Hello,

We supply cable-logging crews on steep ground and want to offer a radio-controlled log grapple carriage. It rides a skyline, comes down to felled stems, grips them and lifts them clear, so nobody has to walk in and set chokers. We expect to sell three a year.

The crews' skylines are 22 mm rope, sloping up to 25 degrees. The carriage runs out by gravity, and the yarder hauls it home on a 14 mm mainline. It must go onto a skyline that is already rigged. The operator stands at the yarder and often can't see the stems.

It has to lift 3,750 kg of whole stems up to 15 m long, and lower its grapple 35 m from fully raised. We want at least 20 m/min with the full load and 30 m/min empty. The jaws should open to 1.5 m and turn the load without limit. Count on 15 lifts an hour and four hours between refills; there is no power supply on the hill. If the radio link drops, everything must stop and the load must stay held.

Ready to work, it may weigh 1,600 kg. For the truck and the narrow corridors, keep it within 2.7 m long and 0.85 m wide with doors shut and grapple in line. It lives outdoors in rain and dust, gets hit by branches, and is repaired on the landing with hand tools.

Our builder is a plate-and-welding shop with lathes and a mill. It has no foundry, and three a year won't pay for patterns or press tools. We are aiming at a works cost of about 90,000 dollars each, bought units included.

What comes down the 35 m, and how, we leave to you.

Regards

**Design reasoning**

**What has to come down**

The grapple needs power 35 m below the skyline. I could leave the machinery up on the rope and lower only the grapple. The ropes would then carry about 40 kN, but the oil would need long hoses on a reel, running through branches. Or the whole powered body can winch itself down from a light trolley. Every hose then stays short, at the price of lifting the body each time. I design for a mass of 1,350 kg, so the ropes see about (3,750 + 1,350) × 9.81 = 50 kN. I accept the extra 10 kN and lower the body.

With one rope, a long stem could spin or pitch the body. I use two, 1,780 mm apart, so that it stays in line with the skyline. They share the load until a snagged stem or the mainline tips the body and one goes slack. Each rope and winch is therefore sized for all 50 kN. The 12 mm compacted rope breaks at 150 kN, three times that.

Gravity and the yarder do the travelling, so the trolley has no motor or brake. Because it rolls freely, the ropes settle square to the skyline, and the mainline takes the part of the weight that acts along the slope.

**Power**

Sixty lifts between refills are 60 × 50 kN × 35 m, or 29 kWh at the ropes. A battery would need about 46 kWh after losses. That is some 300 kg, with nothing on the hill to charge it. A diesel weighs 116 kg and 35 L of fuel about 30 kg.

At 20 m/min the ropes take 16.7 kW. I expect roughly 63% of the engine's power to arrive there. A 25 kW engine would then give 19 m/min and miss the target; 33 kW gives 25 m/min.

**Two winches in a narrow hull**

One drum for both ropes would send one of them lengthways through the engine bay. I put a drum near each end, between two chassis plates 200 mm apart. A planetary gearbox beside its drum would push the motor out by the housing's 136 mm and, with the same room kept round it, make the carriage about 876 mm wide. So the gearbox goes inside the barrel, and the width stays near 740 mm over the hinges.

On the fourth layer the rope pulls at a radius of 164.5 mm, so one winch alone needs 50 × 0.1645 = 8.2 kN m. A 92 N m motor through 105:1 at about 90% gives 8.7 kN m, and the reliefs cap it at 10 kN m, or 61 kN of rope pull. The spring-applied brake holds 120 × 105 = 12.6 kN m, 1.5 times the load.

With the motors in parallel, the less loaded drum would run ahead. In series they turn alike and share the pressure as the ropes share the load. A trim valve makes up for leakage. The pump's 78 L/min gives 38 m/min light on the top layer. An over-centre valve on each motor takes the power of a lowered load, and a 40 kW cooler is there for the heat, whose balance is still to be worked out.

Each guide sheave slides 65 mm each way as the rope winds across its drum. The fairlead's side rollers therefore leave the rope 67 mm; at 55 mm it would run on a roller near the drum's ends.

**The load path**

The chassis plates are 10 mm S355. Each carries both winches and continues below the belly as the inner hanger lug, so the load goes from hanger to winch through one plate. Outer 20 mm lugs box the hanger in.

At the reliefs the ropes pull 61 kN. The body above the hanger takes about 10 kN of that, which leaves 51 kN on the 50 mm pin. Two bronze bushes 70 mm long carry it at 51,000 / (2 × 70 × 50) = 7.3 MPa.

The trolley has two rocking bogies with two sheaves each, so all four carry even where the skyline kinks. If one rope takes everything, one bogie's sheaves see about 25 kN each, on two 6207 bearings. The bogies are open below and drop onto the rigged skyline. An acetal roller on each rocker pin then closes the gap, 3 mm under the rope, and carries nothing.

**Grip and turn**

The hanger swings and tilts freely, so the load finds plumb by itself. Below it hangs a bought 10 t vane rotator that passes the jaw oil through its shaft. A full 15 m bundle has an inertia of 3,750 × 15² / 12 = 70,000 kg m². The rated 1,700 N m turns it a quarter turn in about 16 s.

One cylinder drives the left jaw, and two parallel bars, from above the left pivot to below the right one, make the right jaw follow. A second cylinder would need its own hoses and something to keep the jaws together. At 200 bar the 90 mm bore pushes 127 kN, against an estimated need of 116 kN. At the winches' peak the need is nearer 142 kN. The cylinder can't push that, but its check valve holds up to 300 bar, or 190 kN.

From hanging straight down, the jaws open by about 50 and 58 degrees: 610 + 725 × (sin 50° + sin 58°) = 1,780 mm between the tips.

**Made without patterns**

Three a year and the cost aim rule out castings. Hull, trolley and grapple are mostly laser-cut S355, folded or rolled where needed and welded. The hull's skins are 4 and 6 mm. Jaw tines and cheeks are 450 HB wear steel, welded with preheat. Tanks are 3 mm mild steel. The pins of hanger and grapple are hardened, ground 42CrMo4. The drum's gearbox pilot and bearing seat are ground after welding, because heat moves them. Edges that a hand meets are broken before painting. Winch gearboxes, motors, pumps, brakes, rotator and cylinder come from catalogues; cutting our own gears would spend the budget on tooling.

**Hoses, wires and losing the radio**

Four wrapped hoses leave the belly for the rotator. Each hangs in a free bight inside the hull and pays out through a grommet as the hanger swings. No wire crosses the hanger. Three cameras show the way ahead, the slope below and the grapple.

The radio's fail-safe contact and the stop button feed one rail. When it opens, the pump centres, the brakes set, the jaw valve closes and the engine stops.

**Building and mending it**

The hull is welded and painted first. Drums and guide sheaves go in from above and the motors through the doorway, then the engine with its pumps as one set, then the electric boxes, cooler, battery, valve manifold and tanks. Hoses and harness follow, then roof, fairleads and doors. The grapple is pinned together separately and hung from the link. On site the bogies drop onto the skyline and the trolley frame is pinned beneath them.

Four doors open for daily work. Holes in the side plates behind them let a straight driver reach the winch screws. For a rope change, the bumper or the tail cover comes off and a hand reaches the guide sheave through a 170 × 140 mm window.

**Against the brief**

- Payload 3,750 kg: lifted by calculation, except in thin stems, with 5 to 6% in hand on one winch alone and 9% on the jaw cylinder's estimated need. The strength of lugs, trolley and jaws, with fatigue at their welds, isn't shown and must be worked out before release; then to be proof-loaded.
- Lowering 35 m: met, barely on the steepest slope. A 45 m rope less six dead turns (5.0 m) and 0.8 m inside and above the hull leaves 39.2 m. The ropes hang square to the skyline, so at 25 degrees that is 39.2 × cos 25° = 35.5 m straight down. A 41 m rope would do under a level skyline, but reach only 31.9 m down on that slope. The drums have room for 48 m.
- Speed: met, 25 m/min loaded, and light 38 m/min on the drum's top layer and 31 on its first, where the margin is thin and must be tested.
- Fifteen lifts an hour: met on winch time, about 2.5 of each 4 minutes; the cooling is to be worked out, then tested.
- Opening 1.5 m: met, over 1.7 m. Endless turning: met.
- Length 2.7 m: met, about 2.44 m from the trolley's end to the mainline fitting. Width 0.85 m: met, 0.74 m.
- Mass 1,600 kg: design mass 1,350 kg. My sum over the pieces is higher, about 1,445 kg dry and 1,515 kg filled. That leaves only 85 kg, so the first one must be weighed.
- Slope 25 degrees: the hanger swings 45 degrees, so the joints allow it. Engine lubrication at that angle is to be tested.
- Four hours on a fill: I estimate under 25 of the 35 L; to be tested.
- Rigged skyline: met. Radio loss: winches and jaws stop and hold, to be tested; missed for travel, which only the yarder's mainline can stop. The carriage's radio therefore sends back not only pictures but also a confirmation of the link, and each yarder must get a fail-safe receiver that stops the mainline drum and sets its brake as soon as that confirmation ends, at extra cost per crew. How the receiver acts on each crew's drum and brake is to be worked out.
- Rain and dust: the electric boxes and cameras are IP67, but the doors are perforated; to be tested. Branches: not shown; a blow on the 4 mm skins or the hoses under the belly is to be worked out.
- Hand tools: enough for a rope change. A drum or the engine also needs the roof and a tank off, and a hoist; how a landing provides one is to be settled with the buyer.
- Works cost: not costed. Unpowered travel, cut plate and catalogue units serve it, but quotes and shop hours must be added up before release.

Two weak spots remain. With the tips touching, the jaws enclose only about 0.27 m², so a bundle of thin stems won't reach the full payload. Longer jaws would add weight, so I ask the buyer whether thin stems must make up 3,750 kg too. The fairlead rollers are only 30 mm across, which is hard on a 12 mm rope that leans on them. I treat the hoist ropes as wear parts. But a worn rope can drop the load, so all fairlead rollers must be thicker, by how much is to be worked out. Thicker side rollers need wider fairleads, which take room from the buffers.

The model that follows has neither the thicker fairlead rollers nor the yarder receiver. I hold back its release for both, for the sums still open above, and for the buyer's answer on thin stems.

design.py (build123d, millimetres) builds the pieces and their assembly, and ends with product, the parts list, where each made piece names the folder of its shop programs. Its other words: bodies: what moves as one, the first standing still; joins: how the copies of a body hold; joints: a tree, each at 0 in the pose drawn; stops: copies that meet at the end of a range; loops: pins that close a linkage; couples: gears, screws, belts and cables; followers: pushed along until they touch; cables: drawn only; order: each copy with the way it comes from, and how far; show: about six seconds of the product at work; stands: false if it is held, hung or bolted down; mounted: what a wall, door or bench holds; carries: the load of its use; yearly: how many are made in a year; spec: the ratings, loads, sizes and flows of such a product; drives: what moves each axis; tools: tool points with their payload. Part 1 of 5:

FILE: design.py
"""Descending grapple carriage for cable logging: trolley, winch body, hanger, rotator and grapple."""

import math
from functools import cache

from build123d import *


# ---------------------------------------------------------------- Pose
BELLY_Z = 1655
SWING, SPIN = 12, 22
SKYLINE_Z = 2990  # the skyline above the belly

# ---------------------------------------------------------------- Hull: x toward the nose, z up from the belly
HALF, KEEL_HALF = 319, 120  # inside the side plates; the flat strip down the middle of nose and tail
SIDE_T, BELLY_T, SKIN_T, DOOR_T, COVER_T, GUSSET_T, WASHER_T = 6, 6, 4, 4, 3, 8, 8
SIDE_TOP, ROOF_Z, SIDE_FOOT = 890, 846, 54
NOSE = [(840, ROOF_Z), (840, 405), (788, 287), (555, SIDE_FOOT)]  # the side plate's front edge
PROW = 75  # how far the middle of nose and tail stands out
TAIL_X, SKIRT_X = -875, -960
SKIRT = [(TAIL_X, 463), (-935, 463), (-935, 430, 30), (SKIRT_X, 375, 30)]
BELLY_HALF = HALF - (SIDE_FOOT - BELLY_T) * (HALF - KEEL_HALF) / PROW / math.sqrt(2)
DOORWAY = [(-765, 165, 20), (440, 165, 20), (664, 358, 20), (715, 458, 20), (715, 792, 20), (-765, 792, 20)]
RIM_HOLE, RIM_PITCH, RIM_LOW, RIM_HIGH = 32, 48, 113, 820
RIM_HOLES = (
    [(-897 + RIM_PITCH * k, RIM_LOW) for k in range(16) if k != 11]
    + [(168 + RIM_PITCH * k, RIM_LOW) for k in range(7) if k != 2]
    + [(-735 + 53.5 * k, RIM_HIGH) for k in range(27)]
    + [(-812, z) for z in (807, 758, 611, 562, 513)]
    + [(-826, 458), (-846, 414), (-868, 371), (-890, 322), (-838, 322), (-890, 215), (-893, 165), (-843, 165)]
    + [(777, z) for z in (791, 742, 606, 557)]
    + [(745, 367)]
    + [(557 + 36 * k, 154 + 35 * k) for k in range(4)]
)
DRAIN_D, DRAIN_HOLES = 11, [(713, 294), (509, 108)]
LIFT_EYES, CORNER_PAD = [(806, 858), (-843, 858)], 56
VENT_D, VENT_PITCH, VENT_FIRST = 14, 26, 41  # the perforation of the nose's facets

DOOR_LOW, DOOR_HIGH, DOOR_HOLE, ROW_TOP, ROW_PITCH, ROWS = 130, 830, 17, 780, 30, 21
REAR_DOOR, FRONT_DOOR = (-800, -57), (-43, 750)
REAR_GRID, FRONT_GRID = (-760, 27, 25), (22, 31.5, 22)  # first column, pitch, columns
DOOR_CORNER = [(457, DOOR_LOW, 5), (692, 335, 20), (FRONT_DOOR[1], 450, 20)]
GAUGE_X, SLOT_Z, SLOT = -544, 697, (58, 185)
HINGES = [(FRONT_DOOR[1], 1, (678, 495)), (REAR_DOOR[0], -1, (682, 270))]  # door edge, outward, heights
HINGE_PIN, HINGE_D, FORK_IN, FORK_T, FORK_R, LEAF_H = (22, 27), 10, 51, 4, 5, 50
HEEL_R, HEEL_ANGLE = 24, 48  # the leaf's heel lands in the fork and stops the door
TOGGLE_Z, TOGGLE_SCREWS, CATCH_SCREWS, BAIL_PIVOT = (725, 272), (-18, 68), (-108, -120), (10, 10)
# Rubber latches: door grid, column, row, height of the pivot on the frame, angle at which it hangs undone
T_LATCHES = [(REAR_GRID, 15, 20, 105, 0), (REAR_GRID, 15, 0, 855, -100), (FRONT_GRID, 8, 20, 105, -55), (FRONT_GRID, 13, 0, 855, -100)]
BEAD_AT, BEAD_D = 65, 14  # the bead seats in its keeper 74 from the pivot, so a hooked latch is stretched by 9

HOOD_Y, HOOD_W, HOOD_END, HOOD_SCREW_X = 245, 100, 965, 920
HOODS = {-1: (735, 100, 0), 1: (720, 150, 25)}  # side: height of the middle, height, mitre of the mouth
HOOD_SLOT, HOOD_SLOT_X = (72, 32), 35  # in the floor of the camera's hood
BUMPER_Z, BUMPER_SIZE, BUMPER_SCREWS = 633, (220, 398, 44), (-104, 142)
TREAD_GROOVES, TREAD_ANGLE = (-175, -35, 105), 31
POD_W, POD_H, POD_D, POD_EYES, POD_PIVOT, POD_END_T, PANE_T = 300, 96, 92, (-84, 0, 84), 68, 10, 6
CRADLE_SCREWS, STUD_WAY = [(x, y) for x in (-41, 41) for y in (-32, 32)], 32
GUARD_X, GUARD_L, GUARD_HALF, GUARD_H, GUARD_EYES = -410, 260, 130, 95, (-55, 55)
BUFFER_AT, BUFFER_D, BUFFER_H, PAD_SIZE = (830, 177), 105, 105, (100, 100, 30)
OIL_FILLER, FILLER_BOX, FILLER_H = (-615, -195), 120, 82
MAINLINE, LUG_T = (790, 42), 25
HANGER, LUG_Y, OUTER_LUG_T, LUG_R, LUG_HALF = (25, -65), 180, 20, 92, 250
HANGER_PIN, HANGER_BOSS, LINK_L, LINK_HALF = 50, 80, 230, 99
HOSE_HOLES, HOSE_SLOT, GROMMET_HOLE, BELLY_DRAIN = [(-75, -48), (-75, 48)], (76, 50), 16, 24

# ---------------------------------------------------------------- Inside the hull
CHASSIS_Y, CHASSIS_T, GIRDER_Z, CHASSIS_TOP = 100, 10, 150, 836
FACE_Y = CHASSIS_Y + CHASSIS_T
BEAM_X, RAIL_W, RAIL_T = (785, 838), 28, 8  # roof beams and rails
ROOF_SCREWS = [(x, side * (HALF - RAIL_W / 2)) for side in (-1, 1) for x in range(-700, 701, 350)]
OUTRIGGER_T, OUTRIGGER_HOLES = 12, (215, 275)
FEET_X, BATTERY_X, COOLER_X = (20, 320), (-570, -240), (-640, -150)
ROPE_X, ROPE_D, ROPE_FLOAT = 890, 12, 72
DRUMS = [(630, 305), (-708, 220)]
BARREL_D, BARREL_BORE, DRUM_HALF, FLANGE_D, FLANGE_T = 254, 219, 92, 384, 10  # the flanges stand 1.8 ropes over the top layer and 8 from the chassis
GEAR_PILOT, GEAR_PILOT_L = 220, 30
FERRULE_D, FERRULE_L, ANCHOR_R, ANCHOR_KEYS = 20, 28, BARREL_BORE / 2 + 11, (135, 60)  # the stop swaged on the rope's end, and the ways to its screw
POCKET_W, POCKET_L, POCKET_R, LEAD_IN = FERRULE_D + 1, FERRULE_L + 2, 4, ROPE_D + 1
ANCHOR_Z = DRUM_HALF - FLANGE_T - POCKET_W / 2
WRAPS, LAYERS, LAYER_RISE, WINCH_RATIO = 13, 4, 10.5, 105  # room for 48 m of rope on each drum
TOP_LAYER = (BARREL_D + ROPE_D) / 2 + (LAYERS - 1) * LAYER_RISE
HUB_Z, HUB_PCD, HUB_SCREWS, WINCH_PILOT, SPINDLE_PCD, TRUNNION_PCD = 48, 180, 12, 80, 152, 116  # twelve M12 in the hub, and six M16 with two dowels in the spindle, each grip over 10,000 N m
SPINDLE_SCREWS, SPINDLE_DOWELS, TRUNNION_TURN, KEY_HOLE, SPINDLE_KEY = range(45, 271, 45), (315, 0), 37, 14, 17  # angles at which a straight driver reaches every screw
MOTOR_PILOT, MOTOR_PCD = 80, 103  # ISO 3019-2 flange 80 B4
SPLINE_TIP, SPLINE_ROOT, SPLINE_TEETH, SPLINE_L, SPLINE_PLAY = 21.75, 19.25, 16, 25, 0.1  # DIN 5480 22 x 1.25 x 16, a sliding fit in the gearbox's input
PRESSER_R, PRESSER_ANGLES, PRESSER_LEAD, PRESSER_D = 225, (212, -29), 27.5, 40  # the rollers that keep slack turns on the drums
SHEAVE_R, SHEAVE_RIM, SHEAVE_Z, GUARD_GAP, ROPE_GUARD_L = 100, 112, 710, 5, 160
ROPE_WINDOW, ROPE_WINDOW_Z = (170, 140), 680  # in nose and tail; a hand reaches the guide sheave through it
TAIL_COVER, TAIL_SCREWS = (210, 220), [(y, z) for y in (-70, 70) for z in (-92, 92)]
FAIRLEAD_HALF, FAIRLEAD_T, FAIRLEAD_H, FAIRLEAD_IN, ROLLER_D, ROLLER_PIN, ROLLER_OFF, ROLLER_Z = 104, 6, 76, 46, 30, 16, 28, 55  # a rope leans 2 degrees before it meets a roller
SIDE_ROLLER, NEEDLE_1620 = (88, 24), (16, 22, 20)  # the side rollers leave the rope 67 each way, and its guide sheave slides 65
FAIRLEAD_SCREWS = [(sum(BEAM_X) / 2, y) for y in (-40, 40)]
TANK_HALF, TANK_T, GAUGE_PAD_T = 280, 3, 10
OIL_TANK, FUEL_TANK = (-414, 545, 478, 290), (556, 505, 196, 330)  # middle, bottom, length, height: 75 L and 35 L, each over 20 from its guide sheave
GAUGE_Z, GAUGE_HOLES = 742, (-38, 38)  # 51 L at the middle of the glass, and 135 of oil over the strainers
TANK_LUGS = [(OIL_TANK[0] + s * 200, OIL_TANK[1] - 25) for s in (-1, 1)] + [(FUEL_TANK[0] + s * 70, FUEL_TANK[1] - 25) for s in (-1, 1)]
OIL_OUTLETS, OIL_RETURN, CASE_DRAINS = [(-130, -66), (-130, 66)], (145, 215), [(-130, 70), (-210, 70)]
DROP_D, DROP_WALL, DROP_BEND, DROP_LEAD, DROP_END, SIPHON_HOLE = 35, 3, 70, 55, 50, (3, 15)  # the return's tube ends 50 over the tank's underside
FUEL_PORTS, FUEL_FILLER, OIL_DRAIN, FUEL_DRAIN = [(-30, -190), (-30, 190), (35, 170)], (FUEL_TANK[0], -150), (-175, -245), (5, 245)  # feed, leak-off and level sensor
BAFFLE_Y, HATCH_AT, HATCH_D, HATCH_RIM, HATCH_PCD, HATCH_T, GASKET_T, GASKET_SQUEEZE = 110, (120, 130), 150, 210, 182, 6, 2.5, 0.5
BOSS_D, BOSS_PORT, SUCTION_D, SUCTION_PORT, NECK_D, SHIM_T = 40, 27, 55, 42, 60, 2  # ports ISO 9974-1 M27 x 2 and M42 x 2
CRANK = (-150, 310)  # the flywheel housing's face
HOUSING_D, HOUSING_PCD, ADAPTER_T, PUMP_PILOT, PUMP_BOLTS, GEAR_BOLTS = 356, 333.4, 15, 101.6, 146, 106.4  # SAE 5, SAE B and SAE A faces
HOUSING_PILOT, FLYWHEEL_X, COUPLING_T = 314.3, 28, 8
ENGINE_CAPS = [(48, 0), (440, 0)]  # coolant and oil, from the flywheel housing's face
BLOCK_HALF, FOOT_T, MOUNT_H, FOOT_BOLT_Z = 130, 8, 45, 67
PUMP_MOUNT_X, PUMP_UNDER, BEARER_T = -222, 80, 10  # a fifth mount, under the pumps
LUG_WEB_T, LUG_WEB_H, LUG_WEB_END, LUG_WEBS_X, LUG_WEB_Z = 12, 55, 38, (400, 590), 73  # two on the belly and one on the chin tie the mainline lug to the chassis
BATTERY_SIZE, TRAY_T, STRAP_PAD, PAD_SQUEEZE = (278, 175, 190), 3, 5, 1  # case L3
MANIFOLD_AT, MANIFOLD_SCREWS = (-405, 472), [(x, z) for x in (-123, 123) for z in (-45, 45)]
FILTER_AT, FILTER_SCREWS = (-800, 615), [(-58, 0), (58, 0)]
BRACKET_Y, BRACKET_T, CHANNEL_HALF, CHANNEL_Z, CARRIER_Y, CARRIER_H = 235, 6, 89, (100, 410), 258, 165
BOX_AT, UNIT_Z, BOX_SCREWS = (BATTERY_X[1] + 30 + CHANNEL_HALF, 285), 90, [(x, z) for x in (-55, 55) for z in (-108, 108)]
BOX_SIZE, LID_SCREWS = (150, 190, 62), [(x, z) for x in (-67, 67) for z in (-87, 87)]
BOARD_CORNER, BOARD_HOLE = 4, 4.3
BOARD_SIZE, BOARD_SCREWS, BOARD_Z = (120, 176, 1.6), [(x, z) for x in (-54, 54) for z in (-80, 0, 80)], 10
AERIALS, RANGE_SENSOR, EXHAUST = [(735, -235), (735, 235)], (715, 150), (320, 205)
STOP_Z, ISOLATOR_Z, SWITCH_X, SWITCH_GUARD = 220, 140, -85, (100, 180, 45)  # on the tail's near wing, behind the skirt
GRILLE, GRILLE_SLOT, GRILLE_BAR, GRILLE_Z, SEAL_W, SEAL_PRESS = (14, 3), (23, 88), 6, 342, 20, 3  # the cooler's air inlet in the far rear door

# ---------------------------------------------------------------- Rotator and grapple: z up from the rotator's pin
ROTATOR_PIN, FORK_GAP, FORK_OUT, FLANGE_Z, ROTATOR_PCD = 35, 73, 60, -305, 173
HEAD_HALF, HEAD_T, TOP_T, TOP_HALF = 110, 15, 20, 110
JAW_PIN, PIN_BORE, PIN_HOLE, HUB_D, BUSH_D, HUB_HALF = 40, 40.1, 40.6, 80, 50, 109
RIGHT_PIVOT, LEFT_PIVOT, RAM_BASE = (305, -600), (-305, -600), (335, -452)
HEEL_PIN, LEVER_PIN = (272, -730), (-272, -470)
FLAG_L, FLAG_T, FLAGS = 72, 10, [(LEFT_PIVOT, -45), (RIGHT_PIVOT, 211), (RAM_BASE, 165)]
STEM_Z = -980  # the middle of a full load
WINDOW_Z, WINDOW = -395, (200, 68)
SAW_HALF, SAW_PITCH, SAW_DEPTH, SAW_ARCH, HEAD_FOOT = 190, 20, 5, 8, -725  # the teeth along the head's lower edge
RIB = [(122, -303), (238, -582)]
SHOULDER = [(142, FLANGE_Z - TOP_T), (285, -384)]
STRIP_T, CHEEK_T, TINE_T = 8, 15, 25
BACK, THROAT, GRIP = ((149, -918), 432), ((310, -928), 158), ((-60, -928), 528)  # the right jaw's arcs: centre, radius
TINE_BACK, TINE_GRIP = ((-140, -920), 436), ((-70, -985), 400)
TINE_TUBE, TUBE_D, TUBE_WALL = (-455, -725), 48.3, 5
TINE_Y, LEVER_Y, BAR_Y, BAR_T, BAR_BUSH, TOOLING_HOLE = 78, 31, 57, 20, 46, 7
RAM_BORE, RAM_ROD, RAM_SHUT, RAM_STROKE = 90, 50, 527, 232  # the jaws close on a stem of 160
BAR_L, RAM_L = math.dist(HEEL_PIN, LEVER_PIN), math.dist(RAM_BASE, LEVER_PIN)

# ---------------------------------------------------------------- Trolley: z up from the skyline
SKYLINE_D, TRAVEL, DROP = 22, 700, 39200  # along the ropes; 35000 straight down takes 38600 under a skyline at 25 degrees
WHEEL_R, WHEEL_OFF, AXLE_D = 105, 140, 35
HORN_X, HORN_R = 300, 22  # at any rock a bogie's horns meet the stop 23 or more before its sheave would
BOGIE_HALF, BOGIE_T, ROCKER_Z, ROCK, ROCKER_BUSH, KEEPER_GAP = 26, 10, -44, 12, 41, 3  # a bogie rocks by half of the skyline's kink
TROLLEY_HALF, TROLLEY_T, TROLLEY_END, TROLLEY_BEAM = 40, 8, ROPE_X + HORN_X, (2 * BUFFER_AT[0], 80, 4)
SOCKET_Z, SOCKET_L, SOCKET_T, SOCKET_SWING = -130, 150, 22, 40
STRIKER_X, STRIKER_Z, STRIKER_T, STRIKER_DRAINS = (650, 900), -250, 10, [(x, y) for x in (690, 865) for y in (-85, 85)]
BEARING_6207, BEARING_22210, BEARING_GAP = (35, 72, 17), (50, 90, 28), 8

HANGER_STUD, AXLE_STUD = 44, 41  # the M24 ends of the pins
TIP_L, SPLIT_AT, SPLIT_HOLE = 14, 4, 5  # the plain tip beyond the thread takes a split pin
HANGER_HEAD, ROTATOR_HEAD, AXLE_HEAD = (70, 55, 12), (46, 36, 9), (48, 36, 9)  # diameter, across its two flats, height
PIN_STOP, STOP_PLAY = (36, 12, 8), 0.5  # a bar beside one flat keeps each pin from turning
NIPPLE_L = 12
BUSH_L, BUSH_GRIP, BUSH_PLAY, GREASE_WAY = 70, 0.08, 0.15, 4  # a bush's bore closes by most of its grip
GUIDE_D, WIPER_L, CHROME = 40, 5, 0.02  # the guide sheaves' axles
SEAT_GRIP = 0.03  # N7 seats, as the outer rings turn
DOWEL_D, DOWEL_L, DOWEL_HOLE = 12, 35, 12.1
PLAY = 0.4  # a tube or lug in a cut hole, before welding
EDGE_BREAK = 0.3  # cut edges that a hand meets are broken so before painting; those that the router or the tumbler breaks are drawn square
PITCH = {4: 0.7, 5: 0.8, 6: 1, 8: 1.25, 10: 1.5, 12: 1.75, 16: 2, 24: 3}
CLEAR = {4: 4.5, 5: 5.5, 6: 6.6, 8: 9, 10: 11, 12: 13.5, 16: 17.5}


# ================================================================ Drawing aids
def polar(centre, radius, angle):
    return (centre[0] + radius * math.cos(math.radians(angle)), centre[1] + radius * math.sin(math.radians(angle)))


def heading(a, b):
    return math.degrees(math.atan2(b[1] - a[1], b[0] - a[0]))


def ring(diameter, count, start=0, centre=(0, 0)):
    return [polar(centre, diameter / 2, start + 360 * k / count) for k in range(count)]


def shifted(centre, points):
    return [(centre[0] + p[0], centre[1] + p[1], *p[2:]) for p in points]


def spindle_places(angles):
    return [polar((0, 0), SPINDLE_PCD / 2, angle) for angle in angles]


def flipped(points):
    """Places in the hull's x and z, as a winch's own x and y have them."""
    return [(x, -z) for x, z in points]


def closed(corners):
    """A face from corners (start, middle, end); a sharp corner has all three in one place."""
    edges = []
    for (start, middle, end), (after, _, _) in zip(corners, corners[1:] + corners[:1]):
        if math.dist(start, end) > 1e-6:
            edges.append(Edge.make_three_point_arc(start, middle, end))
        if math.dist(end, after) > 1e-6:
            edges.append(Edge.make_line(end, after))
    face = Face(Wire(edges))
    return face if face.normal_at().Z > 0 else -face


def outline(points):
    """A polygon through (x, y), or (x, y, radius) for a rounded corner."""
    corners = []
    for before, here, after in zip(points[-1:] + points[:-1], points, points[1:] + points[:1]):
        radius = here[2] if len(here) > 2 else 0
        back = heading(here, before)
        half = ((heading(here, after) - back + 180) % 360 - 180) / 2
        sine = abs(math.sin(math.radians(half)))
        leg = radius * math.cos(math.radians(half)) / sine
        corners.append((polar(here, leg, back), polar(here, radius / sine - radius, back + half), polar(here, leg, back + 2 * half)))
    return closed(corners)


def belt(wheels):
    """The outline of a belt laid anticlockwise round circles (x, y, radius); a negative radius is a hollow."""
    normals = [heading(a, b) - math.degrees(math.acos((a[2] - b[2]) / math.dist(a[:2], b[:2]))) for a, b in zip(wheels, wheels[1:] + wheels[:1])]
    corners = []
    for circle, arrive, leave in zip(wheels, normals[-1:] + normals[:-1], normals):
        sweep = (leave - arrive) % 360 - 360 * (circle[2] < 0)
        corners.append(tuple(polar(circle, circle[2], arrive + sweep * part) for part in (0, 0.5, 1)))
    return closed(corners)


def beside(points, distance):
    """A polyline moved to its right, and the angle by which it turns left at each point."""
    ways = [heading(a, b) for a, b in zip(points, points[1:])]
    turns = [(b - a + 180) % 360 - 180 for a, b in zip(ways[:1] + ways, ways + ways[-1:])]
    return [polar(p, distance / math.cos(math.radians(t / 2)), w + t / 2 - 90) for p, w, t in zip(points, ways[:1] + ways, turns)], turns


def folded(points, thickness, radius):
    """The section of a bent sheet that lies to the right of a polyline."""
    outer, turns = beside(points, thickness)
    left = [(*p, 0 if not t else radius + thickness * (t < 0)) for p, t in zip(points, turns)]
    right = [(*p, 0 if not t else radius + thickness * (t > 0)) for p, t in zip(outer, turns)]
    return outline(left + right[::-1])


def circles(diameter, places):
    return [Wire.make_circle(diameter / 2, Plane(origin=(x, y, 0))) for x, y in places]


def holes(diameter, places):
    add([Face(wire) for wire in circles(diameter, places)], mode=Mode.SUBTRACT)


def pierced(face, *hole_sets):
    """A face with sets of holes (diameter, places) that keep clear of its edge and of each other."""
    return Face(face.outer_wire(), [*face.inner_wires()] + [wire for diameter, places in hole_sets for wire in circles(diameter, places)])


def block(x, y, z, radius=0, mode=Mode.ADD):
    """A box between two values on each axis, with its edges rounded."""
    solid = Solid.make_box(x[1] - x[0], y[1] - y[0], z[1] - z[0], Plane(origin=(x[0], y[0], z[0])))
    add(solid.fillet(radius, solid.edges()) if radius else solid, mode=mode)


def rod(start, way, diameter, length, mode=Mode.ADD):
    add(Solid.make_cylinder(diameter / 2, length, Plane(origin=start, z_dir=way)), mode=mode)


def bore(start, way, diameter, length):
    rod(start, way, diameter, length, Mode.SUBTRACT)


def hexagon(start, way, flats, length, mode=Mode.ADD):
    add(Solid.extrude(Plane(origin=start, z_dir=way) * outline(ring(flats / math.cos(math.pi / 6), 6)), Vector(way).normalized() * length), mode=mode)


def nipples(ports, flats):
    """Hose or cable connections (start, way) that stand out from a face."""
    for start, direction in ports:
        hexagon(Vector(start) - direction, direction, flats, NIPPLE_L + 1)


def thread(d, start, way, length, male=False, pitch=None):
    return {"male": male, "d": d, "pitch": pitch or PITCH[d], "from": list(start), "to": list(Vector(start) + Vector(way) * length)}


def tap(threads):
    runs = [(t, Vector(t["to"]) - Vector(t["from"])) for t in threads]
    add([Solid.make_cylinder(t["d"] / 2, run.length, Plane(origin=t["from"], z_dir=run)) for t, run in runs], mode=Mode.SUBTRACT)


def plate(face, thickness, *hole_sets):
    """A flat piece from its outline and sets of holes (diameter, places)."""
    with BuildPart() as part:
        extrude(pierced(face, *hole_sets), amount=thickness, dir=(0, 0, 1), clean=False)
    return part.part


def dressed(piece, thickness):
    """A plate with the edges of its outline and slots broken; on bent, rolled and heavy plates that is bench work with a flap disc."""
    def square(edge):
        a, b = (face.normal_at(edge @ 0.5) for face in part.faces() if edge in face.edges())
        return a.dot(b) < 0.9

    with BuildPart() as part:
        add(piece)
        skin = [face for face in part.faces() if 2 * face.area > thickness * face.outer_wire().length]
        chamfer([edge for face in skin for edge in face.edges() if not edge.is_closed and square(edge)], EDGE_BREAK)
    return part.part


def turned(profile):
    """A round piece from its half section (radius, z)."""
    with BuildPart() as part:
        with BuildSketch(Plane.XZ):
            add(outline(profile))
        revolve(axis=Axis.Z)
    return part.part


def sleeve(outside, inside, length, edge=0.8):
    """The half section of a tube from z = 0, chamfered at all four edges."""
    r, s = outside / 2, inside / 2
    return [(s + edge, 0), (r - edge, 0), (r, edge), (r, length - edge), (r - edge, length), (s + edge, length), (s, length - edge), (s, edge)]


def rectangle(x, y, radius=0):
    return outline([(x[0], y[0], radius), (x[1], y[0], radius), (x[1], y[1], radius), (x[0], y[1], radius)])


X, Y, Z = Vector(1, 0, 0), Vector(0, 1, 0), Vector(0, 0, 1)
KEEL = [(x, z) for x, z in beside(NOSE[::-1], PROW)[0][::-1]]  # the nose's middle line, from the roof down
KEEL[-1] = (KEEL[-1][0] + BELLY_T - KEEL[-1][1], BELLY_T)
PROW_ANGLE = math.degrees(math.atan(PROW / (HALF - KEEL_HALF)))
ROOF_TOP = ROOF_Z + SKIN_T
POD = Plane(origin=((KEEL[1][0] + KEEL[2][0]) / 2, 0, (KEEL[1][1] + KEEL[2][1]) / 2), x_dir=Y, z_dir=(KEEL[1][1] - KEEL[2][1], 0, KEEL[2][0] - KEEL[1][0])).offset(SKIN_T)
TAIL_EDGE = HALF - SKIN_T * math.sin(math.radians(PROW_ANGLE))
TAIL_CORNER = (TAIL_X - (HALF - TAIL_EDGE) * PROW / (HALF - KEEL_HALF), -TAIL_EDGE)
TAIL_WING = Plane(origin=(*TAIL_CORNER, 0), x_dir=(PROW, KEEL_HALF - HALF, 0), z_dir=(KEEL_HALF - HALF, -PROW, 0))
NOSE_OUT, TAIL_OUT, ROPE_GUARD_X = KEEL[0][0] + SKIN_T, TAIL_X - PROW - SKIN_T, ROPE_X - SHEAVE_R + SHEAVE_RIM + GUARD_GAP
ROPE_GUARD_T, ROPE_GUARD_W = NOSE_OUT - ROPE_GUARD_X, -TAIL_OUT - ROPE_GUARD_X
TRUNNION_SCREWS = ring(TRUNNION_PCD, 4, TRUNNION_TURN)


# ================================================================ Hull
def grid_x(grid, column):
    return grid[0] + grid[1] * column


@cache
def make_side_plate():
    """Its foot and nose stand proud by the edge break, so that the corner seams close."""
    *seams, top = beside([(SKIRT_X, SIDE_FOOT), *NOSE[:0:-1], (NOSE[0][0], SIDE_TOP)], EDGE_BREAK)[0]
    with BuildPart() as part:
        with BuildSketch():
            add(outline([*seams, (*top, 10), (TAIL_X, SIDE_TOP, 10), *SKIRT]))
            add(outline(DOORWAY), mode=Mode.SUBTRACT)
            holes(RIM_HOLE, RIM_HOLES)
            holes(DRAIN_D, DRAIN_HOLES + LIFT_EYES)
            for drum in DRUMS:  # ways for the driver to the winches' screws, which the doors cover
                holes(SPINDLE_KEY, shifted(drum, spindle_places(SPINDLE_SCREWS)))
                holes(KEY_HOLE, shifted(drum, TRUNNION_SCREWS))
            holes(5, [(grid_x(grid, column), z) for grid, column, _, z, _ in T_LATCHES])
        extrude(amount=SIDE_T)
    return part.part


@cache
def make_corner_pad():
    half = CORNER_PAD / 2
    return plate(rectangle((-half, half), (-half, half), 12), SKIN_T, (DRAIN_D, [(0, 0)]))


def make_belly():
    """Its nose stands proud by the edge break, so that the corner seams close."""
    keel, shoulder = KEEL[-1][0] + EDGE_BREAK, NOSE[-1][0] + EDGE_BREAK
    with BuildPart() as part:
        with BuildSketch(Plane.YZ.offset(SKIRT_X)):
            add(folded([(-HALF, SIDE_FOOT), (-BELLY_HALF, BELLY_T), (BELLY_HALF, BELLY_T), (HALF, SIDE_FOOT)], BELLY_T, 14))
        extrude(amount=keel - SKIRT_X)
        with BuildSketch():
            for side in (-1, 1):
                add(outline([(keel, side * KEEL_HALF), (shoulder, side * (BELLY_HALF - 5)), (shoulder, side * 2 * HALF), (keel, side * 2 * HALF)]))
            # Slots for the chassis plates' lugs, hose ways, camera studs and drains
            with Locations(*[(HANGER[0], side * (CHASSIS_Y + CHASSIS_T / 2)) for side in (-1, 1)]):
                Rectangle(2 * LUG_HALF + 2, CHASSIS_T + 1)
            with Locations(*HOSE_HOLES):
                SlotOverall(*HOSE_SLOT, rotation=90)
            with Locations(*[(GUARD_X + x, 0) for x in GUARD_EYES]):
                Circle(CLEAR[16] / 2)
            with Locations(*[(x, y) for x in (-880, 330) for y in (-170, 0, 170)]):
                Circle(BELLY_DRAIN / 2)
            with Locations((PUMP_MOUNT_X, 0)):  # way for the screw of the pumps' mount
                Circle(15)
        extrude(amount=2 * SIDE_FOOT, both=True, mode=Mode.SUBTRACT)
    return part.part


def rope_window(x):
    with BuildSketch(Plane.YZ.offset(x)) as window:
        with Locations((0, ROPE_WINDOW_Z)):
            RectangleRounded(*ROPE_WINDOW, 15)
    return window.sketch


def make_nose_strip():
    with BuildPart() as part:
        with BuildSketch(Plane.XZ):
            add(folded(KEEL[::-1], SKIN_T, 8))
        extrude(amount=KEEL_HALF, both=True)
        extrude(rope_window(KEEL[0][0]), amount=SKIN_T, mode=Mode.SUBTRACT)
        for z in BUMPER_SCREWS:
            bore((KEEL[0][0], 0, BUMPER_Z + z), X, CLEAR[10], SKIN_T)
        for y in POD_EYES:
            bore(POD.from_local_coords((y, 0)), -POD.z_dir, STUD_WAY, SKIN_T)
        for place in CRADLE_SCREWS:
            bore(POD.from_local_coords(place), -POD.z_dir, CLEAR[10], SKIN_T)
    return part.part


def facet(k):
    """The plane of the near side's facet k, counted from the roof, and its outline as a face."""
    corners = [Vector(x, -HALF, z) for x, z in NOSE[k:k + 2]] + [Vector(x, -KEEL_HALF, z) for x, z in KEEL[k:k + 2][::-1]]
    if k == 2:
        corners.insert(2, Vector(NOSE[-1][0], -BELLY_HALF, BELLY_T))
    up = (corners[0] - corners[1]).normalized()
    normal = (corners[-1] - corners[0]).cross(up).normalized()
    plane = Plane(origin=corners[0], x_dir=up.cross(normal), z_dir=normal)
    return plane, outline([tuple(plane.to_local_coords(c))[:2] for c in corners])


def vents(first, rows, columns=6, fall=0):
    return [(VENT_FIRST + VENT_PITCH * c, first - VENT_PITCH * r + fall * c) for r in range(rows) for c in range(columns)]


LEAD_HOLE = ((HALF - HOOD_Y + SKIN_T / 2 * math.sin(math.radians(PROW_ANGLE))) / math.cos(math.radians(PROW_ANGLE)), HOODS[-1][0] - ROOF_Z)


@cache
def make_upper_facet():
    return plate(facet(0)[1], SKIN_T, (VENT_D, vents(-34, 1) + vents(-180, 10)), (GROMMET_HOLE, [LEAD_HOLE]))


@cache
def make_middle_facet():
    return plate(facet(1)[1], SKIN_T, (VENT_D, vents(-26, 4)))


@cache
def make_chin_facet():
    return plate(facet(2)[1], SKIN_T, (VENT_D, vents(-36, 3) + vents(-114, 1, 4) + vents(-140, 1, 2)))


def make_tail():
    """The tail repeats the nose's plan."""
    run = (HALF - BELLY_HALF + 4) / math.cos(math.radians(PROW_ANGLE))
    with BuildPart() as part:
        with BuildSketch(Plane.XY.offset(BELLY_T)):
            add(folded([(TAIL_X - PROW, 0), (TAIL_X - PROW, -KEEL_HALF), TAIL_CORNER], SKIN_T, 8))
        extrude(amount=ROOF_Z - BELLY_T)
        with BuildSketch(TAIL_WING):
            add(outline([(0, SIDE_FOOT + 0.3), (-run, BELLY_T), (0, BELLY_T)]))
            with Locations(*[(-u, v) for u, v in vents(740, 18)]):
                Circle(VENT_D / 2)
        extrude(amount=SKIN_T, mode=Mode.SUBTRACT)
        mirror(about=Plane.XZ)
        extrude(rope_window(TAIL_OUT), amount=SKIN_T, mode=Mode.SUBTRACT)
        for y, z in TAIL_SCREWS:
            bore((TAIL_OUT, y, ROPE_WINDOW_Z + z), X, CLEAR[10], SKIN_T)
        for z in (STOP_Z, ISOLATOR_Z):
            bore(TAIL_WING.from_local_coords((SWITCH_X, z)), TAIL_WING.z_dir, 22.5, SKIN_T)  # 22 mm panel mount
    return part.part


def make_switch_guard():
    """Keeps branches off the stop button and the isolator's key."""
    width, height, depth = SWITCH_GUARD
    return box_section(width, height, SKIN_T, depth)


def lug_circles():
    x, z = HANGER
    return [(x - LUG_HALF, -18, 0), (x - 213, -78, -60), (x, z, LUG_R), (x + 213, -78, -60), (x + LUG_HALF, -18, 0)]


@cache
def make_chassis_plate():
    """Carries both winches, the guide sheaves and the tanks, and ends below the belly as the inner hanger lug."""
    left, right = HANGER[0] - LUG_HALF, HANGER[0] + LUG_HALF
    with BuildPart() as part:
        with BuildSketch():
            add(outline([
                (TAIL_X - PROW, BELLY_T), KEEL[3], (*KEEL[2], 12), (*KEEL[1], 12), (KEEL[0][0], CHASSIS_TOP), (740, CHASSIS_TOP, 20),
                (690, 740, 20), (690, FUEL_TANK[1], 12), (455, FUEL_TANK[1], 12), (455, 230, 60), (375, GIRDER_Z, 60),
                (-190, GIRDER_Z, 20), (-190, OIL_TANK[1], 12), (-690, OIL_TANK[1], 12), (-690, 740, 20), (-740, CHASSIS_TOP, 20), (TAIL_X - PROW, CHASSIS_TOP),
            ]))
            add(belt([(left, BELLY_T, 0), *lug_circles(), (right, BELLY_T, 0)]))
            for x, z in (((-590, -255), (170, 385)), ((-512, -298), (432, 508)), ((-905, -650), (350, 515)), ((735, 865), (460, 615))):
                add(rectangle(x, z, 30), mode=Mode.SUBTRACT)
            holes(60, [(-380, 80), (-255, 80), (505, 440)])
            holes(44, [(848, 352)])  # for the pod's leads
            holes(HANGER_BOSS + PLAY, [HANGER])
            holes(16.5, [(side * (ROPE_X - SHEAVE_R), SHEAVE_Z) for side in (-1, 1)])
            for drum, key, presser in zip(DRUMS, ANCHOR_KEYS, PRESSER_ANGLES):
                holes(WINCH_PILOT + 0.3, [drum])  # both plates are welded on a mandrel through these
                holes(KEY_HOLE, [polar(drum, ANCHOR_R, key)])  # for the key of the ferrule's set screw
                holes(CLEAR[16], shifted(drum, spindle_places(SPINDLE_SCREWS)))
                holes(DOWEL_HOLE, shifted(drum, spindle_places(SPINDLE_DOWELS)))
                holes(10, shifted(drum, TRUNNION_SCREWS))
                holes(CLEAR[10], [polar(drum, PRESSER_R, presser)])
            holes(10, TANK_LUGS)
            holes(8, shifted(MANIFOLD_AT, MANIFOLD_SCREWS) + shifted(FILTER_AT, FILTER_SCREWS))
        extrude(amount=CHASSIS_T)
    return part.part


@cache
def make_lug_web():
    """Its clipped corners clear the seams and let water through, and its low ends clear the front drum's flanges."""
    step = DRUM_HALF - 2 * FLANGE_T
    half = [(CHASSIS_Y - 10, 0), (CHASSIS_Y, 10), (CHASSIS_Y, LUG_WEB_END), (step, LUG_WEB_END, 12), (step - LUG_WEB_H + LUG_WEB_END, LUG_WEB_H)]
    return plate(outline(half + [(-y, *rest) for y, *rest in half[::-1]]), LUG_WEB_T)


def make_pump_bearer():
    return plate(rectangle((-30, 30), (-CHASSIS_Y, CHASSIS_Y)), BEARER_T, (CLEAR[10], [(0, 0)]))


@cache
def make_rope_guard():
    """Runs beside the guide sheave over all its travel, so that a slack rope can't leave the groove.
    It lies flat on the bumper's plate and stands on edge on the tail's cover, and comes off with them for a rope change."""
    return plate(rectangle((-ROPE_GUARD_L / 2, ROPE_GUARD_L / 2), (-ROPE_GUARD_W / 2, ROPE_GUARD_W / 2)), ROPE_GUARD_T)


def make_bumper_plate():
    """Shuts the nose's window, under the bumper and on its screws."""
    width, length, _ = BUMPER_SIZE
    return plate(rectangle((-width / 2, width / 2), (-length / 2, length / 2), 5), COVER_T, (CLEAR[10], [(0, z) for z in BUMPER_SCREWS]))


def make_tail_cover():
    width, height = TAIL_COVER
    return plate(rectangle((-width / 2, width / 2), (-height / 2, height / 2), 12), SKIN_T, (CLEAR[10], TAIL_SCREWS))


@cache
def make_outrigger():
    return plate(rectangle((-30, 30), (FACE_Y, HALF)), OUTRIGGER_T, (10, [(0, y) for y in OUTRIGGER_HOLES]))


@cache
def make_roof_rail():
    return plate(rectangle((-BEAM_X[0], BEAM_X[0]), (-RAIL_W / 2, RAIL_W / 2)), RAIL_T, (8, [(x, 0) for x, y in ROOF_SCREWS if y > 0]))


@cache
def make_roof_beam():
    return plate(rectangle(BEAM_X, (-HALF, HALF)), ROOF_Z - CHASSIS_TOP, (10, FAIRLEAD_SCREWS))


def make_roof():
    edge = HALF - 1
    with BuildPart() as part:
        with BuildSketch():
            front, back = NOSE[0][0] + SKIN_T, TAIL_X - SKIN_T
            add(outline([(back, -edge), (front, -edge), (front + PROW, -KEEL_HALF), (front + PROW, KEEL_HALF), (front, edge), (back, edge), (back - PROW, KEEL_HALF), (back - PROW, -KEEL_HALF)]))
            # Ways for the ropes, fillers, exhaust, aerials and range sensor
            with Locations((ROPE_X, 0), (-ROPE_X, 0)):
                SlotOverall(2 * ROPE_FLOAT + 2 * ROPE_D, 26, rotation=90, mode=Mode.SUBTRACT)
            holes(NECK_D + 10, [OIL_FILLER, FUEL_FILLER, EXHAUST])
            holes(100, shifted((CRANK[0], 0), ENGINE_CAPS))
            holes(CLEAR[16], AERIALS + [RANGE_SENSOR])
            holes(CLEAR[8], ROOF_SCREWS)
            holes(CLEAR[10], [(side * x, y) for side in (-1, 1) for x, y in FAIRLEAD_SCREWS])
        extrude(amount=SKIN_T)
    return part.part


def box_section(width, height, wall, length):
    """Rectangular tube along x from 0."""
    with BuildPart() as part:
        with BuildSketch(Plane.YZ):
            RectangleRounded(width, height, 2 * wall)
            RectangleRounded(width - 2 * wall, height - 2 * wall, wall, mode=Mode.SUBTRACT)
        extrude(amount=length)
    return part.part


@cache
def make_buffer_pad():
    length, width, height = PAD_SIZE
    with BuildPart() as part:
        add(box_section(width, height, SKIN_T, length))
        bore((length / 2, 0, height / 2), -Z, CLEAR[10], SKIN_T)
    return part.part


def make_filler_guard():
    with BuildPart() as part:
        add(box_section(FILLER_BOX, FILLER_BOX, SKIN_T, FILLER_H))
        for z in (-30, 30):  # the lid's screws
            bore((FILLER_H - 22, FILLER_BOX / 2, z), -Y, CLEAR[6], SKIN_T)
    return part.part


def make_filler_lid():
    half = FILLER_BOX / 2
    with BuildPart() as part:
        with BuildSketch(Plane.YZ):
            add(folded([(half, -34), (half, 3), (-half - 14, 3)], COVER_T, 3))
        extrude(amount=half + 14, both=True)
        for x in (-30, 30):
            bore((x, half, -22), Y, CLEAR[6], 3)
    return part.part


HOOD_ROOT = NOSE[0][0] + (HALF - HOOD_Y) * PROW / (HALF - KEEL_HALF) + SKIN_T / math.cos(math.radians(PROW_ANGLE))


def hood(side):
    """Box section, mitred to the facet; x = 0 where its middle meets the facet."""
    with BuildPart() as part:
        with Locations((-HOOD_W, 0, 0)):
            add(box_section(HOOD_W, HOODS[side][1], SKIN_T, HOOD_END - HOOD_ROOT + 2 * HOOD_W))
        split(bisect_by=Plane(origin=(0, 0, 0), z_dir=(HALF - KEEL_HALF, side * PROW, 0)))
        split(bisect_by=Plane(origin=(HOOD_END - HOOD_ROOT, -side * HOOD_W / 2, 0), z_dir=(-1, -side * math.tan(math.radians(HOODS[side][2])), 0)))
        bore((HOOD_SCREW_X - HOOD_ROOT, -side * HOOD_W / 2, 0), Y * side, CLEAR[8], SKIN_T)
    return part.part


def make_lamp_hood():
    return hood(-1)


HOOD_SLOT_TURN = 90 + PROW_ANGLE


def make_camera_hood():
    with BuildPart() as part:
        add(hood(1))
        with BuildSketch(Plane.XY.offset(-HOODS[1][1] / 2)):
            with Locations((HOOD_SLOT_X, 0)):
                SlotOverall(*HOOD_SLOT, rotation=HOOD_SLOT_TURN)
        extrude(amount=SKIN_T, mode=Mode.SUBTRACT)
    return part.part


def make_pod_cradle():
    half = POD_W / 2 - SKIN_T
    with BuildPart() as part:
        with BuildSketch(Plane.XZ):
            add(folded([(-half, POD_D), (-half, SKIN_T), (half, SKIN_T), (half, POD_D)], SKIN_T, 5))
        extrude(amount=POD_H / 2, both=True)
        bore((-POD_W, 0, POD_PIVOT), X, CLEAR[10], 2 * POD_W)
        with BuildSketch(Plane.YZ):
            with Locations((0, 33)):
                SlotOverall(56, 14)
        extrude(amount=POD_W, both=True, mode=Mode.SUBTRACT)
        for x in POD_EYES:
            bore((x, 0, 0), Z, CLEAR[16], SKIN_T)
        for x, y in CRADLE_SCREWS:
            bore((x, y, 0), Z, CLEAR[10], SKIN_T)
    return part.part


POD_IN = POD_W / 2 - SKIN_T  # between the cradle's ears
PANE_SCREWS = [(x, y) for x in (-126, 126) for y in (-22, 22)]


def make_pod_guard():
    """A mesh top and bottom, and a front with three windows."""
    half = POD_H / 2 - 3
    with BuildPart() as part:
        with BuildSketch(Plane.YZ):
            add(folded([(half, 12), (half, POD_D - 3), (-half, POD_D - 3), (-half, 12)], COVER_T, 4))
        extrude(amount=POD_IN, both=True)
        with BuildSketch(Plane.XZ):
            with Locations((0, 46)), GridLocations(32, 21, 8, 3):
                RectangleRounded(25, 14, 3)
        extrude(amount=POD_H, both=True, mode=Mode.SUBTRACT)
        with BuildSketch(Plane.XY.offset(POD_D)):
            with Locations(*[(x, 0) for x in POD_EYES]):
                RectangleRounded(68, 58, 6)
            with Locations(*PANE_SCREWS):
                Circle(CLEAR[5] / 2)
        extrude(amount=-3, mode=Mode.SUBTRACT)
    return part.part


@cache
def make_pod_end():
    half = POD_H / 2 - 3
    return plate(outline([(-half, 52), (half, 52), (half, POD_D - 3, 5), (-half, POD_D - 3, 5)]), POD_END_T, (10, [(0, POD_PIVOT)]))


def make_pod_window():
    return plate(rectangle((POD_END_T + 2 - POD_IN, POD_IN - POD_END_T - 2), (-38, 38), 5), PANE_T, (CLEAR[6], PANE_SCREWS))  # holes wide enough for the pane to grow


def make_belly_guard():
    half = GUARD_HALF - SKIN_T
    with BuildPart() as part:
        with BuildSketch(Plane.YZ):
            add(folded([(-half, 0), (-half, SKIN_T - GUARD_H), (half, SKIN_T - GUARD_H), (half, 0)], SKIN_T, 16))
        extrude(amount=GUARD_L / 2, both=True)
        for x in GUARD_EYES:  # for the camera and lamp that look down
            bore((x, 0, -GUARD_H), Z, 90, SKIN_T)
    return part.part


@cache
def make_guard_end():
    half = GUARD_HALF - SKIN_T
    return plate(outline([(-half, 0), (-half, SKIN_T - GUARD_H, 17), (half, SKIN_T - GUARD_H, 17), (half, 0)]), SKIN_T)


# ---------------------------------------------------------------- Hanger and mainline lugs
@cache
def make_hanger_lug():
    return plate(belt([(HANGER[0] - LUG_HALF, 0, 0), *lug_circles(), (HANGER[0] + LUG_HALF, 0, 0)]), OUTER_LUG_T, (HANGER_BOSS + PLAY, [HANGER]))


@cache
def make_lug_wrap():
    """Closes the box between an inner and an outer lug."""
    inside, slope = LUG_R - 2 - SIDE_T, math.radians(42)
    apex = HANGER[1] - inside / math.cos(slope)
    reach = -apex / math.tan(slope)
    with BuildPart() as part:
        with BuildSketch():
            add(folded([(-reach, 0), (0, apex), (reach, 0)], SIDE_T, inside))
        extrude(amount=LUG_Y - FACE_Y)
    return part.part


HANGER_HALF = LUG_Y + OUTER_LUG_T + 8


@cache
def make_hanger_boss():
    return turned(sleeve(HANGER_BOSS, HANGER_PIN, HANGER_HALF - CHASSIS_Y))


@cache
def make_lug_gusset():
    return plate(outline([(0, 0), (0, -92), (7, -92), (25, -10), (25, 0)]), GUSSET_T)


CHIN_OUT = KEEL[3][0] - KEEL[3][1] + SKIN_T * math.sqrt(2)  # x - z along the outside of the chin


def make_mainline_lug():
    return plate(belt([(390, 0, 0), (405, -25, 15), (*MAINLINE, 58), (CHIN_OUT + 103, 103, 0), (CHIN_OUT, 0, 0)]), LUG_T, (64 + PLAY, [MAINLINE]))


def make_mainline_boss():
    return turned(sleeve(64, 36, 50, 1.5))


@cache
def make_chin_gusset():
    return plate(outline([(0, 0), (62, 0), (62, 8), (8, 55), (0, 55)]), GUSSET_T)

# ---------------------------------------------------------------- Doors
def door(face, grid, blank, screws):
    keepers = [(column, row) for g, column, row, _, _ in T_LATCHES if g == grid]
    places = {(c, r): (grid_x(grid, c), ROW_TOP - ROW_PITCH * r) for r in range(ROWS) for c in range(grid[2]) if not blank(c, r)}
    bolted = [places.pop(keeper) for keeper in keepers] + [(x, z) for x in screws for z in TOGGLE_Z]
    return plate(face, DOOR_T, (DOOR_HOLE, places.values()), (CLEAR[5], bolted))


LATCH_ROWS = (1, 2, 3, 16, 17, 18)


def rear_blank(c, r):
    return c < 3 and r in (2, 3, 4, 16, 17, 18) or c > 21 and r in LATCH_ROWS


def make_rear_door():
    with BuildSketch() as sheet:
        add(rectangle(REAR_DOOR, (DOOR_LOW, DOOR_HIGH), 5))
        with Locations((GAUGE_X, SLOT_Z)):
            RectangleRounded(*SLOT, 3, mode=Mode.SUBTRACT)
    return door(sheet.face(), REAR_GRID, lambda c, r: rear_blank(c, r) or 6 < c < 10 and r < 7, CATCH_SCREWS)


def make_cooler_door():
    """The far rear door has a grille, three quarters open, in front of the cooler."""
    with BuildSketch() as sheet:
        add(rectangle(REAR_DOOR, (DOOR_LOW, DOOR_HIGH), 5))
        with Locations((sum(COOLER_X) / 2, GRILLE_Z)), GridLocations(GRILLE_SLOT[0] + GRILLE_BAR, GRILLE_SLOT[1] + GRILLE_BAR, *GRILLE):
            RectangleRounded(*GRILLE_SLOT, 4, mode=Mode.SUBTRACT)
    return door(sheet.face(), REAR_GRID, lambda c, r: rear_blank(c, r) or 4 < c < 23 and r > 8 and (c, r) != T_LATCHES[0][1:3], CATCH_SCREWS)


@cache
def make_front_door():
    def blank(c, r):
        return c < 3 and r in LATCH_ROWS or c > 18 and r in (2, 3, 4, 8, 9, 10) or c + r > 32

    left, right = FRONT_DOOR
    return door(outline([(left, DOOR_LOW, 5), *DOOR_CORNER, (right, DOOR_HIGH, 5), (left, DOOR_HIGH, 5)]), FRONT_GRID, blank, TOGGLE_SCREWS)


@cache
def make_hinge_fork():
    """x runs away from the door's edge, y out from the side plate."""
    half = FORK_IN / 2
    with BuildPart() as part:
        with BuildSketch(Plane.YZ.offset(8)):
            add(folded([(42, half), (FORK_T, half), (FORK_T, -half), (42, -half)], FORK_T, FORK_R))
        extrude(amount=68)
        bore((*HINGE_PIN, -FORK_IN), Z, HINGE_D + 0.3, 2 * FORK_IN)
    return part.part


@cache
def make_hinge_leaf():
    with BuildPart() as part:
        with BuildSketch():
            add(belt([(-85, DOOR_T, 0), (-12, DOOR_T, 0), (*HINGE_PIN, 12), (*polar(HINGE_PIN, HEEL_R, HEEL_ANGLE), 0), (-8, 22, 18), (-76, 14, 9)]))
            holes(HINGE_D + 0.2, [HINGE_PIN])
        extrude(amount=LEAF_H / 2, both=True)
    return part.part


FORK_FLOOR = FORK_T + FORK_R - math.sqrt(FORK_R**2 - (FORK_R - (FORK_IN - LEAF_H) / 2) ** 2)
DOOR_OPEN = math.floor(HEEL_ANGLE + math.degrees(math.asin((HINGE_PIN[1] - FORK_FLOOR) / HEEL_R)))
HINGE_GRIP = FORK_IN + 2 * FORK_T + 0.8


@cache
def make_hinge_pin():
    end = -HINGE_GRIP  # the groove takes a DIN 6799 clip
    return turned([(0, 3), (7.5, 3), (8, 2.5), (8, 0), (5, 0), (5, end), (4, end), (4, end - 1.1), (5, end - 1.1), (5, end - 3.5), (4.3, end - 4.2), (0, end - 4.2)])


# ================================================================ Hoist
def barrel_blank():
    return turned(shifted((0, -DRUM_HALF), sleeve(BARREL_D, BARREL_BORE, 2 * DRUM_HALF, 1)))


@cache
def make_drum_barrel():
    """Beside either flange a pocket takes the rope's ferrule, and a groove leads the rope out onto the barrel; six dead turns leave a fortieth of its pull there."""
    with BuildPart() as part:
        add(barrel_blank())
        bore((0, 0, -DRUM_HALF), Z, GEAR_PILOT, GEAR_PILOT_L)
        for side in (-1, 1):
            with BuildSketch(Plane.YZ.offset(BARREL_BORE / 2 - 3)):
                with Locations((0, side * ANCHOR_Z)):
                    RectangleRounded(POCKET_L, POCKET_W, POCKET_R)
            extrude(amount=BARREL_D / 2, mode=Mode.SUBTRACT)
            block((ANCHOR_R - LEAD_IN / 2, BARREL_D), (-BARREL_D / 2, 0), (side * ANCHOR_Z - LEAD_IN / 2, side * ANCHOR_Z + LEAD_IN / 2), mode=Mode.SUBTRACT)
            bore((ANCHOR_R, 0, side * ANCHOR_Z), Z * side, 6, DRUM_HALF)
    return part.part


@cache
def make_drum_flange():
    return plate(Face(Wire.make_circle(FLANGE_D / 2)), FLANGE_T, (BARREL_D + PLAY, [(0, 0)]))


BEARING_Z, HUB_FLOOR, TANG_SLOT = 64, 59, (22, 6, 6)


def hub_blank():
    seat, rim, top = (BEARING_22210[1] - SEAT_GRIP) / 2, (BARREL_BORE - 0.1) / 2, BEARING_Z + BEARING_22210[2] + 2
    return turned([(0, HUB_Z), (rim - 1, HUB_Z), (rim, HUB_Z + 1), (rim, HUB_Z + 19), (rim - 1, HUB_Z + 20), (57, HUB_Z + 20), (57, top - 1), (56, top),
                   (seat + 1, top), (seat, top - 1), (seat, BEARING_Z), (40, BEARING_Z), (40, HUB_FLOOR), (0, HUB_FLOOR)])


@cache
def make_drum_hub():
    length, width, depth = TANG_SLOT
    with BuildPart() as part:
        add(hub_blank())
        with BuildSketch(Plane.XY.offset(HUB_FLOOR)):  # drives the limit switch
            SlotOverall(length, width)
        extrude(amount=-depth, mode=Mode.SUBTRACT)
        for x, y in ring(HUB_PCD, HUB_SCREWS):
            bore((x, y, HUB_Z), Z, CLEAR[12], 20)
    return part.part


TRUNNION_T, TRUNNION_R, TRUNNION_BORE, SWITCH_SCREWS = 12, 72, 16, ring(68, 2)
TRUNNION_OUT = FACE_Y + TRUNNION_T


@cache
def make_trunnion():
    """The gearbox locates the drum, so this bearing's inner ring floats on its journal."""
    journal, pilot, seat, hole = (BEARING_22210[0] - 0.02) / 2, (WINCH_PILOT - 0.05) / 2, BEARING_Z + BEARING_22210[2] + 1.5, TRUNNION_BORE / 2
    with BuildPart() as part:
        with BuildSketch(Plane.XZ):
            add(outline([(hole, BEARING_Z), (journal - 1, BEARING_Z), (journal, BEARING_Z + 1), (journal, seat), (29, seat), (29, CHASSIS_Y), (pilot - 1, CHASSIS_Y), (pilot, CHASSIS_Y + 1),
                         (pilot, FACE_Y), (TRUNNION_R - 1, FACE_Y), (TRUNNION_R, FACE_Y + 1), (TRUNNION_R, TRUNNION_OUT - 1), (TRUNNION_R - 1, TRUNNION_OUT), (hole, TRUNNION_OUT)]))
        revolve(axis=Axis.Z)
        for x, y in flipped(TRUNNION_SCREWS):
            bore((x, y, FACE_Y), Z, CLEAR[10], TRUNNION_T)
        for x, y in SWITCH_SCREWS:
            bore((x, y, CHASSIS_Y), Z, 6, TRUNNION_OUT - CHASSIS_Y)
    return part.part


def groove(pitch_radius, rope, rim, half):
    """A sheave's rim in half section, from the lower face to the upper: a round root, flanks 40 degrees apart."""
    root, flank = rope / 2 + 0.5, math.radians(20)
    apex = pitch_radius + 0.5 - root / math.sin(flank)
    mouth = (rim - apex) * math.tan(flank)
    return [(rim - 1, -half), (rim, 1 - half), (rim, -mouth), (apex, 0, root), (rim, mouth), (rim, half - 1), (rim - 1, half)]


@cache
def make_guide_sheave():
    half, seat = BUSH_L / 2, BUSH_D / 2
    return turned([(seat + 1, -half), (35, -half), (36, 1 - half), (36, -14), *groove(SHEAVE_R, ROPE_D, SHEAVE_RIM, 14), (36, 14), (36, half - 1), (35, half), (seat + 1, half), (seat, half - 1), (seat, 1 - half)])


@cache
def make_bush():
    """For the jaws' hubs."""
    return turned(sleeve(BUSH_D + BUSH_GRIP, JAW_PIN + BUSH_PLAY, BUSH_L))


def nutted_pin(diameter, length, head, stud):
    """A pin along -z with an M24 end. Its head has two flats, for a spanner and for the stop, and its plain tip a hole for the split pin."""
    (head_d, flats, top), pitch = head, PITCH[24]
    r, s, relief = diameter / 2, 12, 12 - 0.75 * pitch
    neck, tip, end = -length - 2 * pitch, -length - stud, -length - stud - TIP_L
    with BuildPart() as part:
        add(turned([(0, top), (head_d / 2 - 1, top), (head_d / 2, top - 1), (head_d / 2, 0), (r, 0), (r, 1 - length), (r - 1, -length), (relief, -length), (relief, neck), (s, neck),
                    (s, tip + 0.75 * pitch), (relief, tip), (relief, end + 1), (relief - 1, end), (0, end)]))
        for side in (-1, 1):
            block(sorted((side * flats / 2, side * head_d)), (-head_d, head_d), (0, top), mode=Mode.SUBTRACT)
        bore((-s, 0, tip - SPLIT_AT), X, SPLIT_HOLE, 2 * s)
    return part.part


@cache
def make_pin_stop():
    return bar(*PIN_STOP)


def pin_washer(outside, thickness):
    return plate(Face(Wire.make_circle(outside / 2)), thickness, (25, [(0, 0)]))


AXLE_DRILL, AXLE_TAP, AXLE_HALF, GUIDE_JOURNAL = 38, 32, CHASSIS_Y - 0.25, GUIDE_D - 0.02 - 2 * CHROME
AXLE_THREADS = [thread(16, (0, 0, side * AXLE_HALF), -Z * side, AXLE_TAP) for side in (-1, 1)]


@cache
def make_guide_axle():
    """Hard chromed; its sheave's dry bush turns and slides on it at 7 MPa and 0.13 m/s."""
    r, end = GUIDE_JOURNAL / 2, AXLE_HALF
    with BuildPart() as part:
        add(turned([(0, -end), (r - 1, -end), (r, 1 - end), (r, end - 1), (r - 1, end), (0, end)]))
        tap(AXLE_THREADS)
        for side in (-1, 1):
            bore((0, 0, side * end), -Z * side, 14, AXLE_DRILL)
    return part.part


@cache
def make_axle_washer():
    return pin_washer(56, WASHER_T)


@cache
def make_fairlead():
    with BuildPart() as part:
        with BuildSketch(Plane.YZ.offset(BEAM_X[0] + 8)):
            add(folded([(-FAIRLEAD_HALF, FAIRLEAD_H), (-FAIRLEAD_HALF, FAIRLEAD_T), (FAIRLEAD_HALF, FAIRLEAD_T), (FAIRLEAD_HALF, FAIRLEAD_H)], FAIRLEAD_T, 8))
        extrude(amount=ROPE_X + FAIRLEAD_IN + FAIRLEAD_T - BEAM_X[0] - 8)
        with BuildSketch():
            with Locations((ROPE_X, 0)):
                SlotOverall(2 * ROPE_FLOAT + ROPE_D, 26, rotation=90)
            with Locations(*FAIRLEAD_SCREWS):
                Circle(CLEAR[10] / 2)
        extrude(amount=FAIRLEAD_T, mode=Mode.SUBTRACT)
        for side in (-1, 1):
            bore((ROPE_X + side * ROLLER_OFF, -HALF, ROLLER_Z), Y, ROLLER_PIN + 0.3, 2 * HALF)
    return part.part


@cache
def make_fairlead_wall():
    y, z = SIDE_ROLLER
    face = outline([(-FAIRLEAD_HALF, FAIRLEAD_T, 8), (FAIRLEAD_HALF, FAIRLEAD_T, 8), (FAIRLEAD_HALF, FAIRLEAD_H), (-FAIRLEAD_HALF, FAIRLEAD_H)])
    return plate(face, FAIRLEAD_T, (ROLLER_PIN + 0.3, [(-y, z), (y, z)]))


def roller(inside):
    """It runs between two walls, on a sealed needle bearing in each end."""
    r, seat, half = ROLLER_D / 2, (NEEDLE_1620[1] - SEAT_GRIP) / 2, inside - 1
    upper = [(r, half - 0.8), (r - 0.8, half), (seat + 0.6, half), (seat, half - 0.6), (seat, half - NEEDLE_1620[2]), (ROLLER_PIN / 2 + 1, half - NEEDLE_1620[2])]
    return turned(upper + [(x, -z) for x, z in upper[::-1]])


@cache
def make_rope_roller():
    return roller(FAIRLEAD_HALF)


@cache
def make_side_roller():
    return roller(FAIRLEAD_IN)


def roller_grip(inside):
    return 2 * (inside + FAIRLEAD_T) + 0.8


def roller_pin(inside):
    r, end = (ROLLER_PIN - 0.01) / 2, -roller_grip(inside)  # the groove takes a DIN 471 circlip
    return turned([(0, 5), (10, 5), (11, 4), (11, 0), (r, 0), (r, end), (7.6, end), (7.6, end - 1.1), (r, end - 1.1), (r, end - 4), (7, end - 5), (0, end - 5)])


@cache
def make_roller_pin():
    return roller_pin(FAIRLEAD_HALF)


@cache
def make_side_roller_pin():
    return roller_pin(FAIRLEAD_IN)


# ================================================================ Tanks and engine fittings
def tank_shell(tank, ports):
    _, _, length, height = tank
    half = TANK_HALF - TANK_T
    with BuildPart() as part:
        with BuildSketch(Plane.YZ):
            add(folded([(-half, height - TANK_T), (-half, TANK_T), (half, TANK_T), (half, height - TANK_T)], TANK_T, 4))
        extrude(amount=length / 2, both=True)
        for x, y in ports:
            bore((x, y, 0), Z, BOSS_D - 4 + PLAY, TANK_T)
    return part.part


def tank_wall(tank, *hole_sets):
    return plate(outline([(-TANK_HALF, 0, 7), (TANK_HALF, 0, 7), (TANK_HALF, tank[3]), (-TANK_HALF, tank[3])]), TANK_T, *hole_sets)
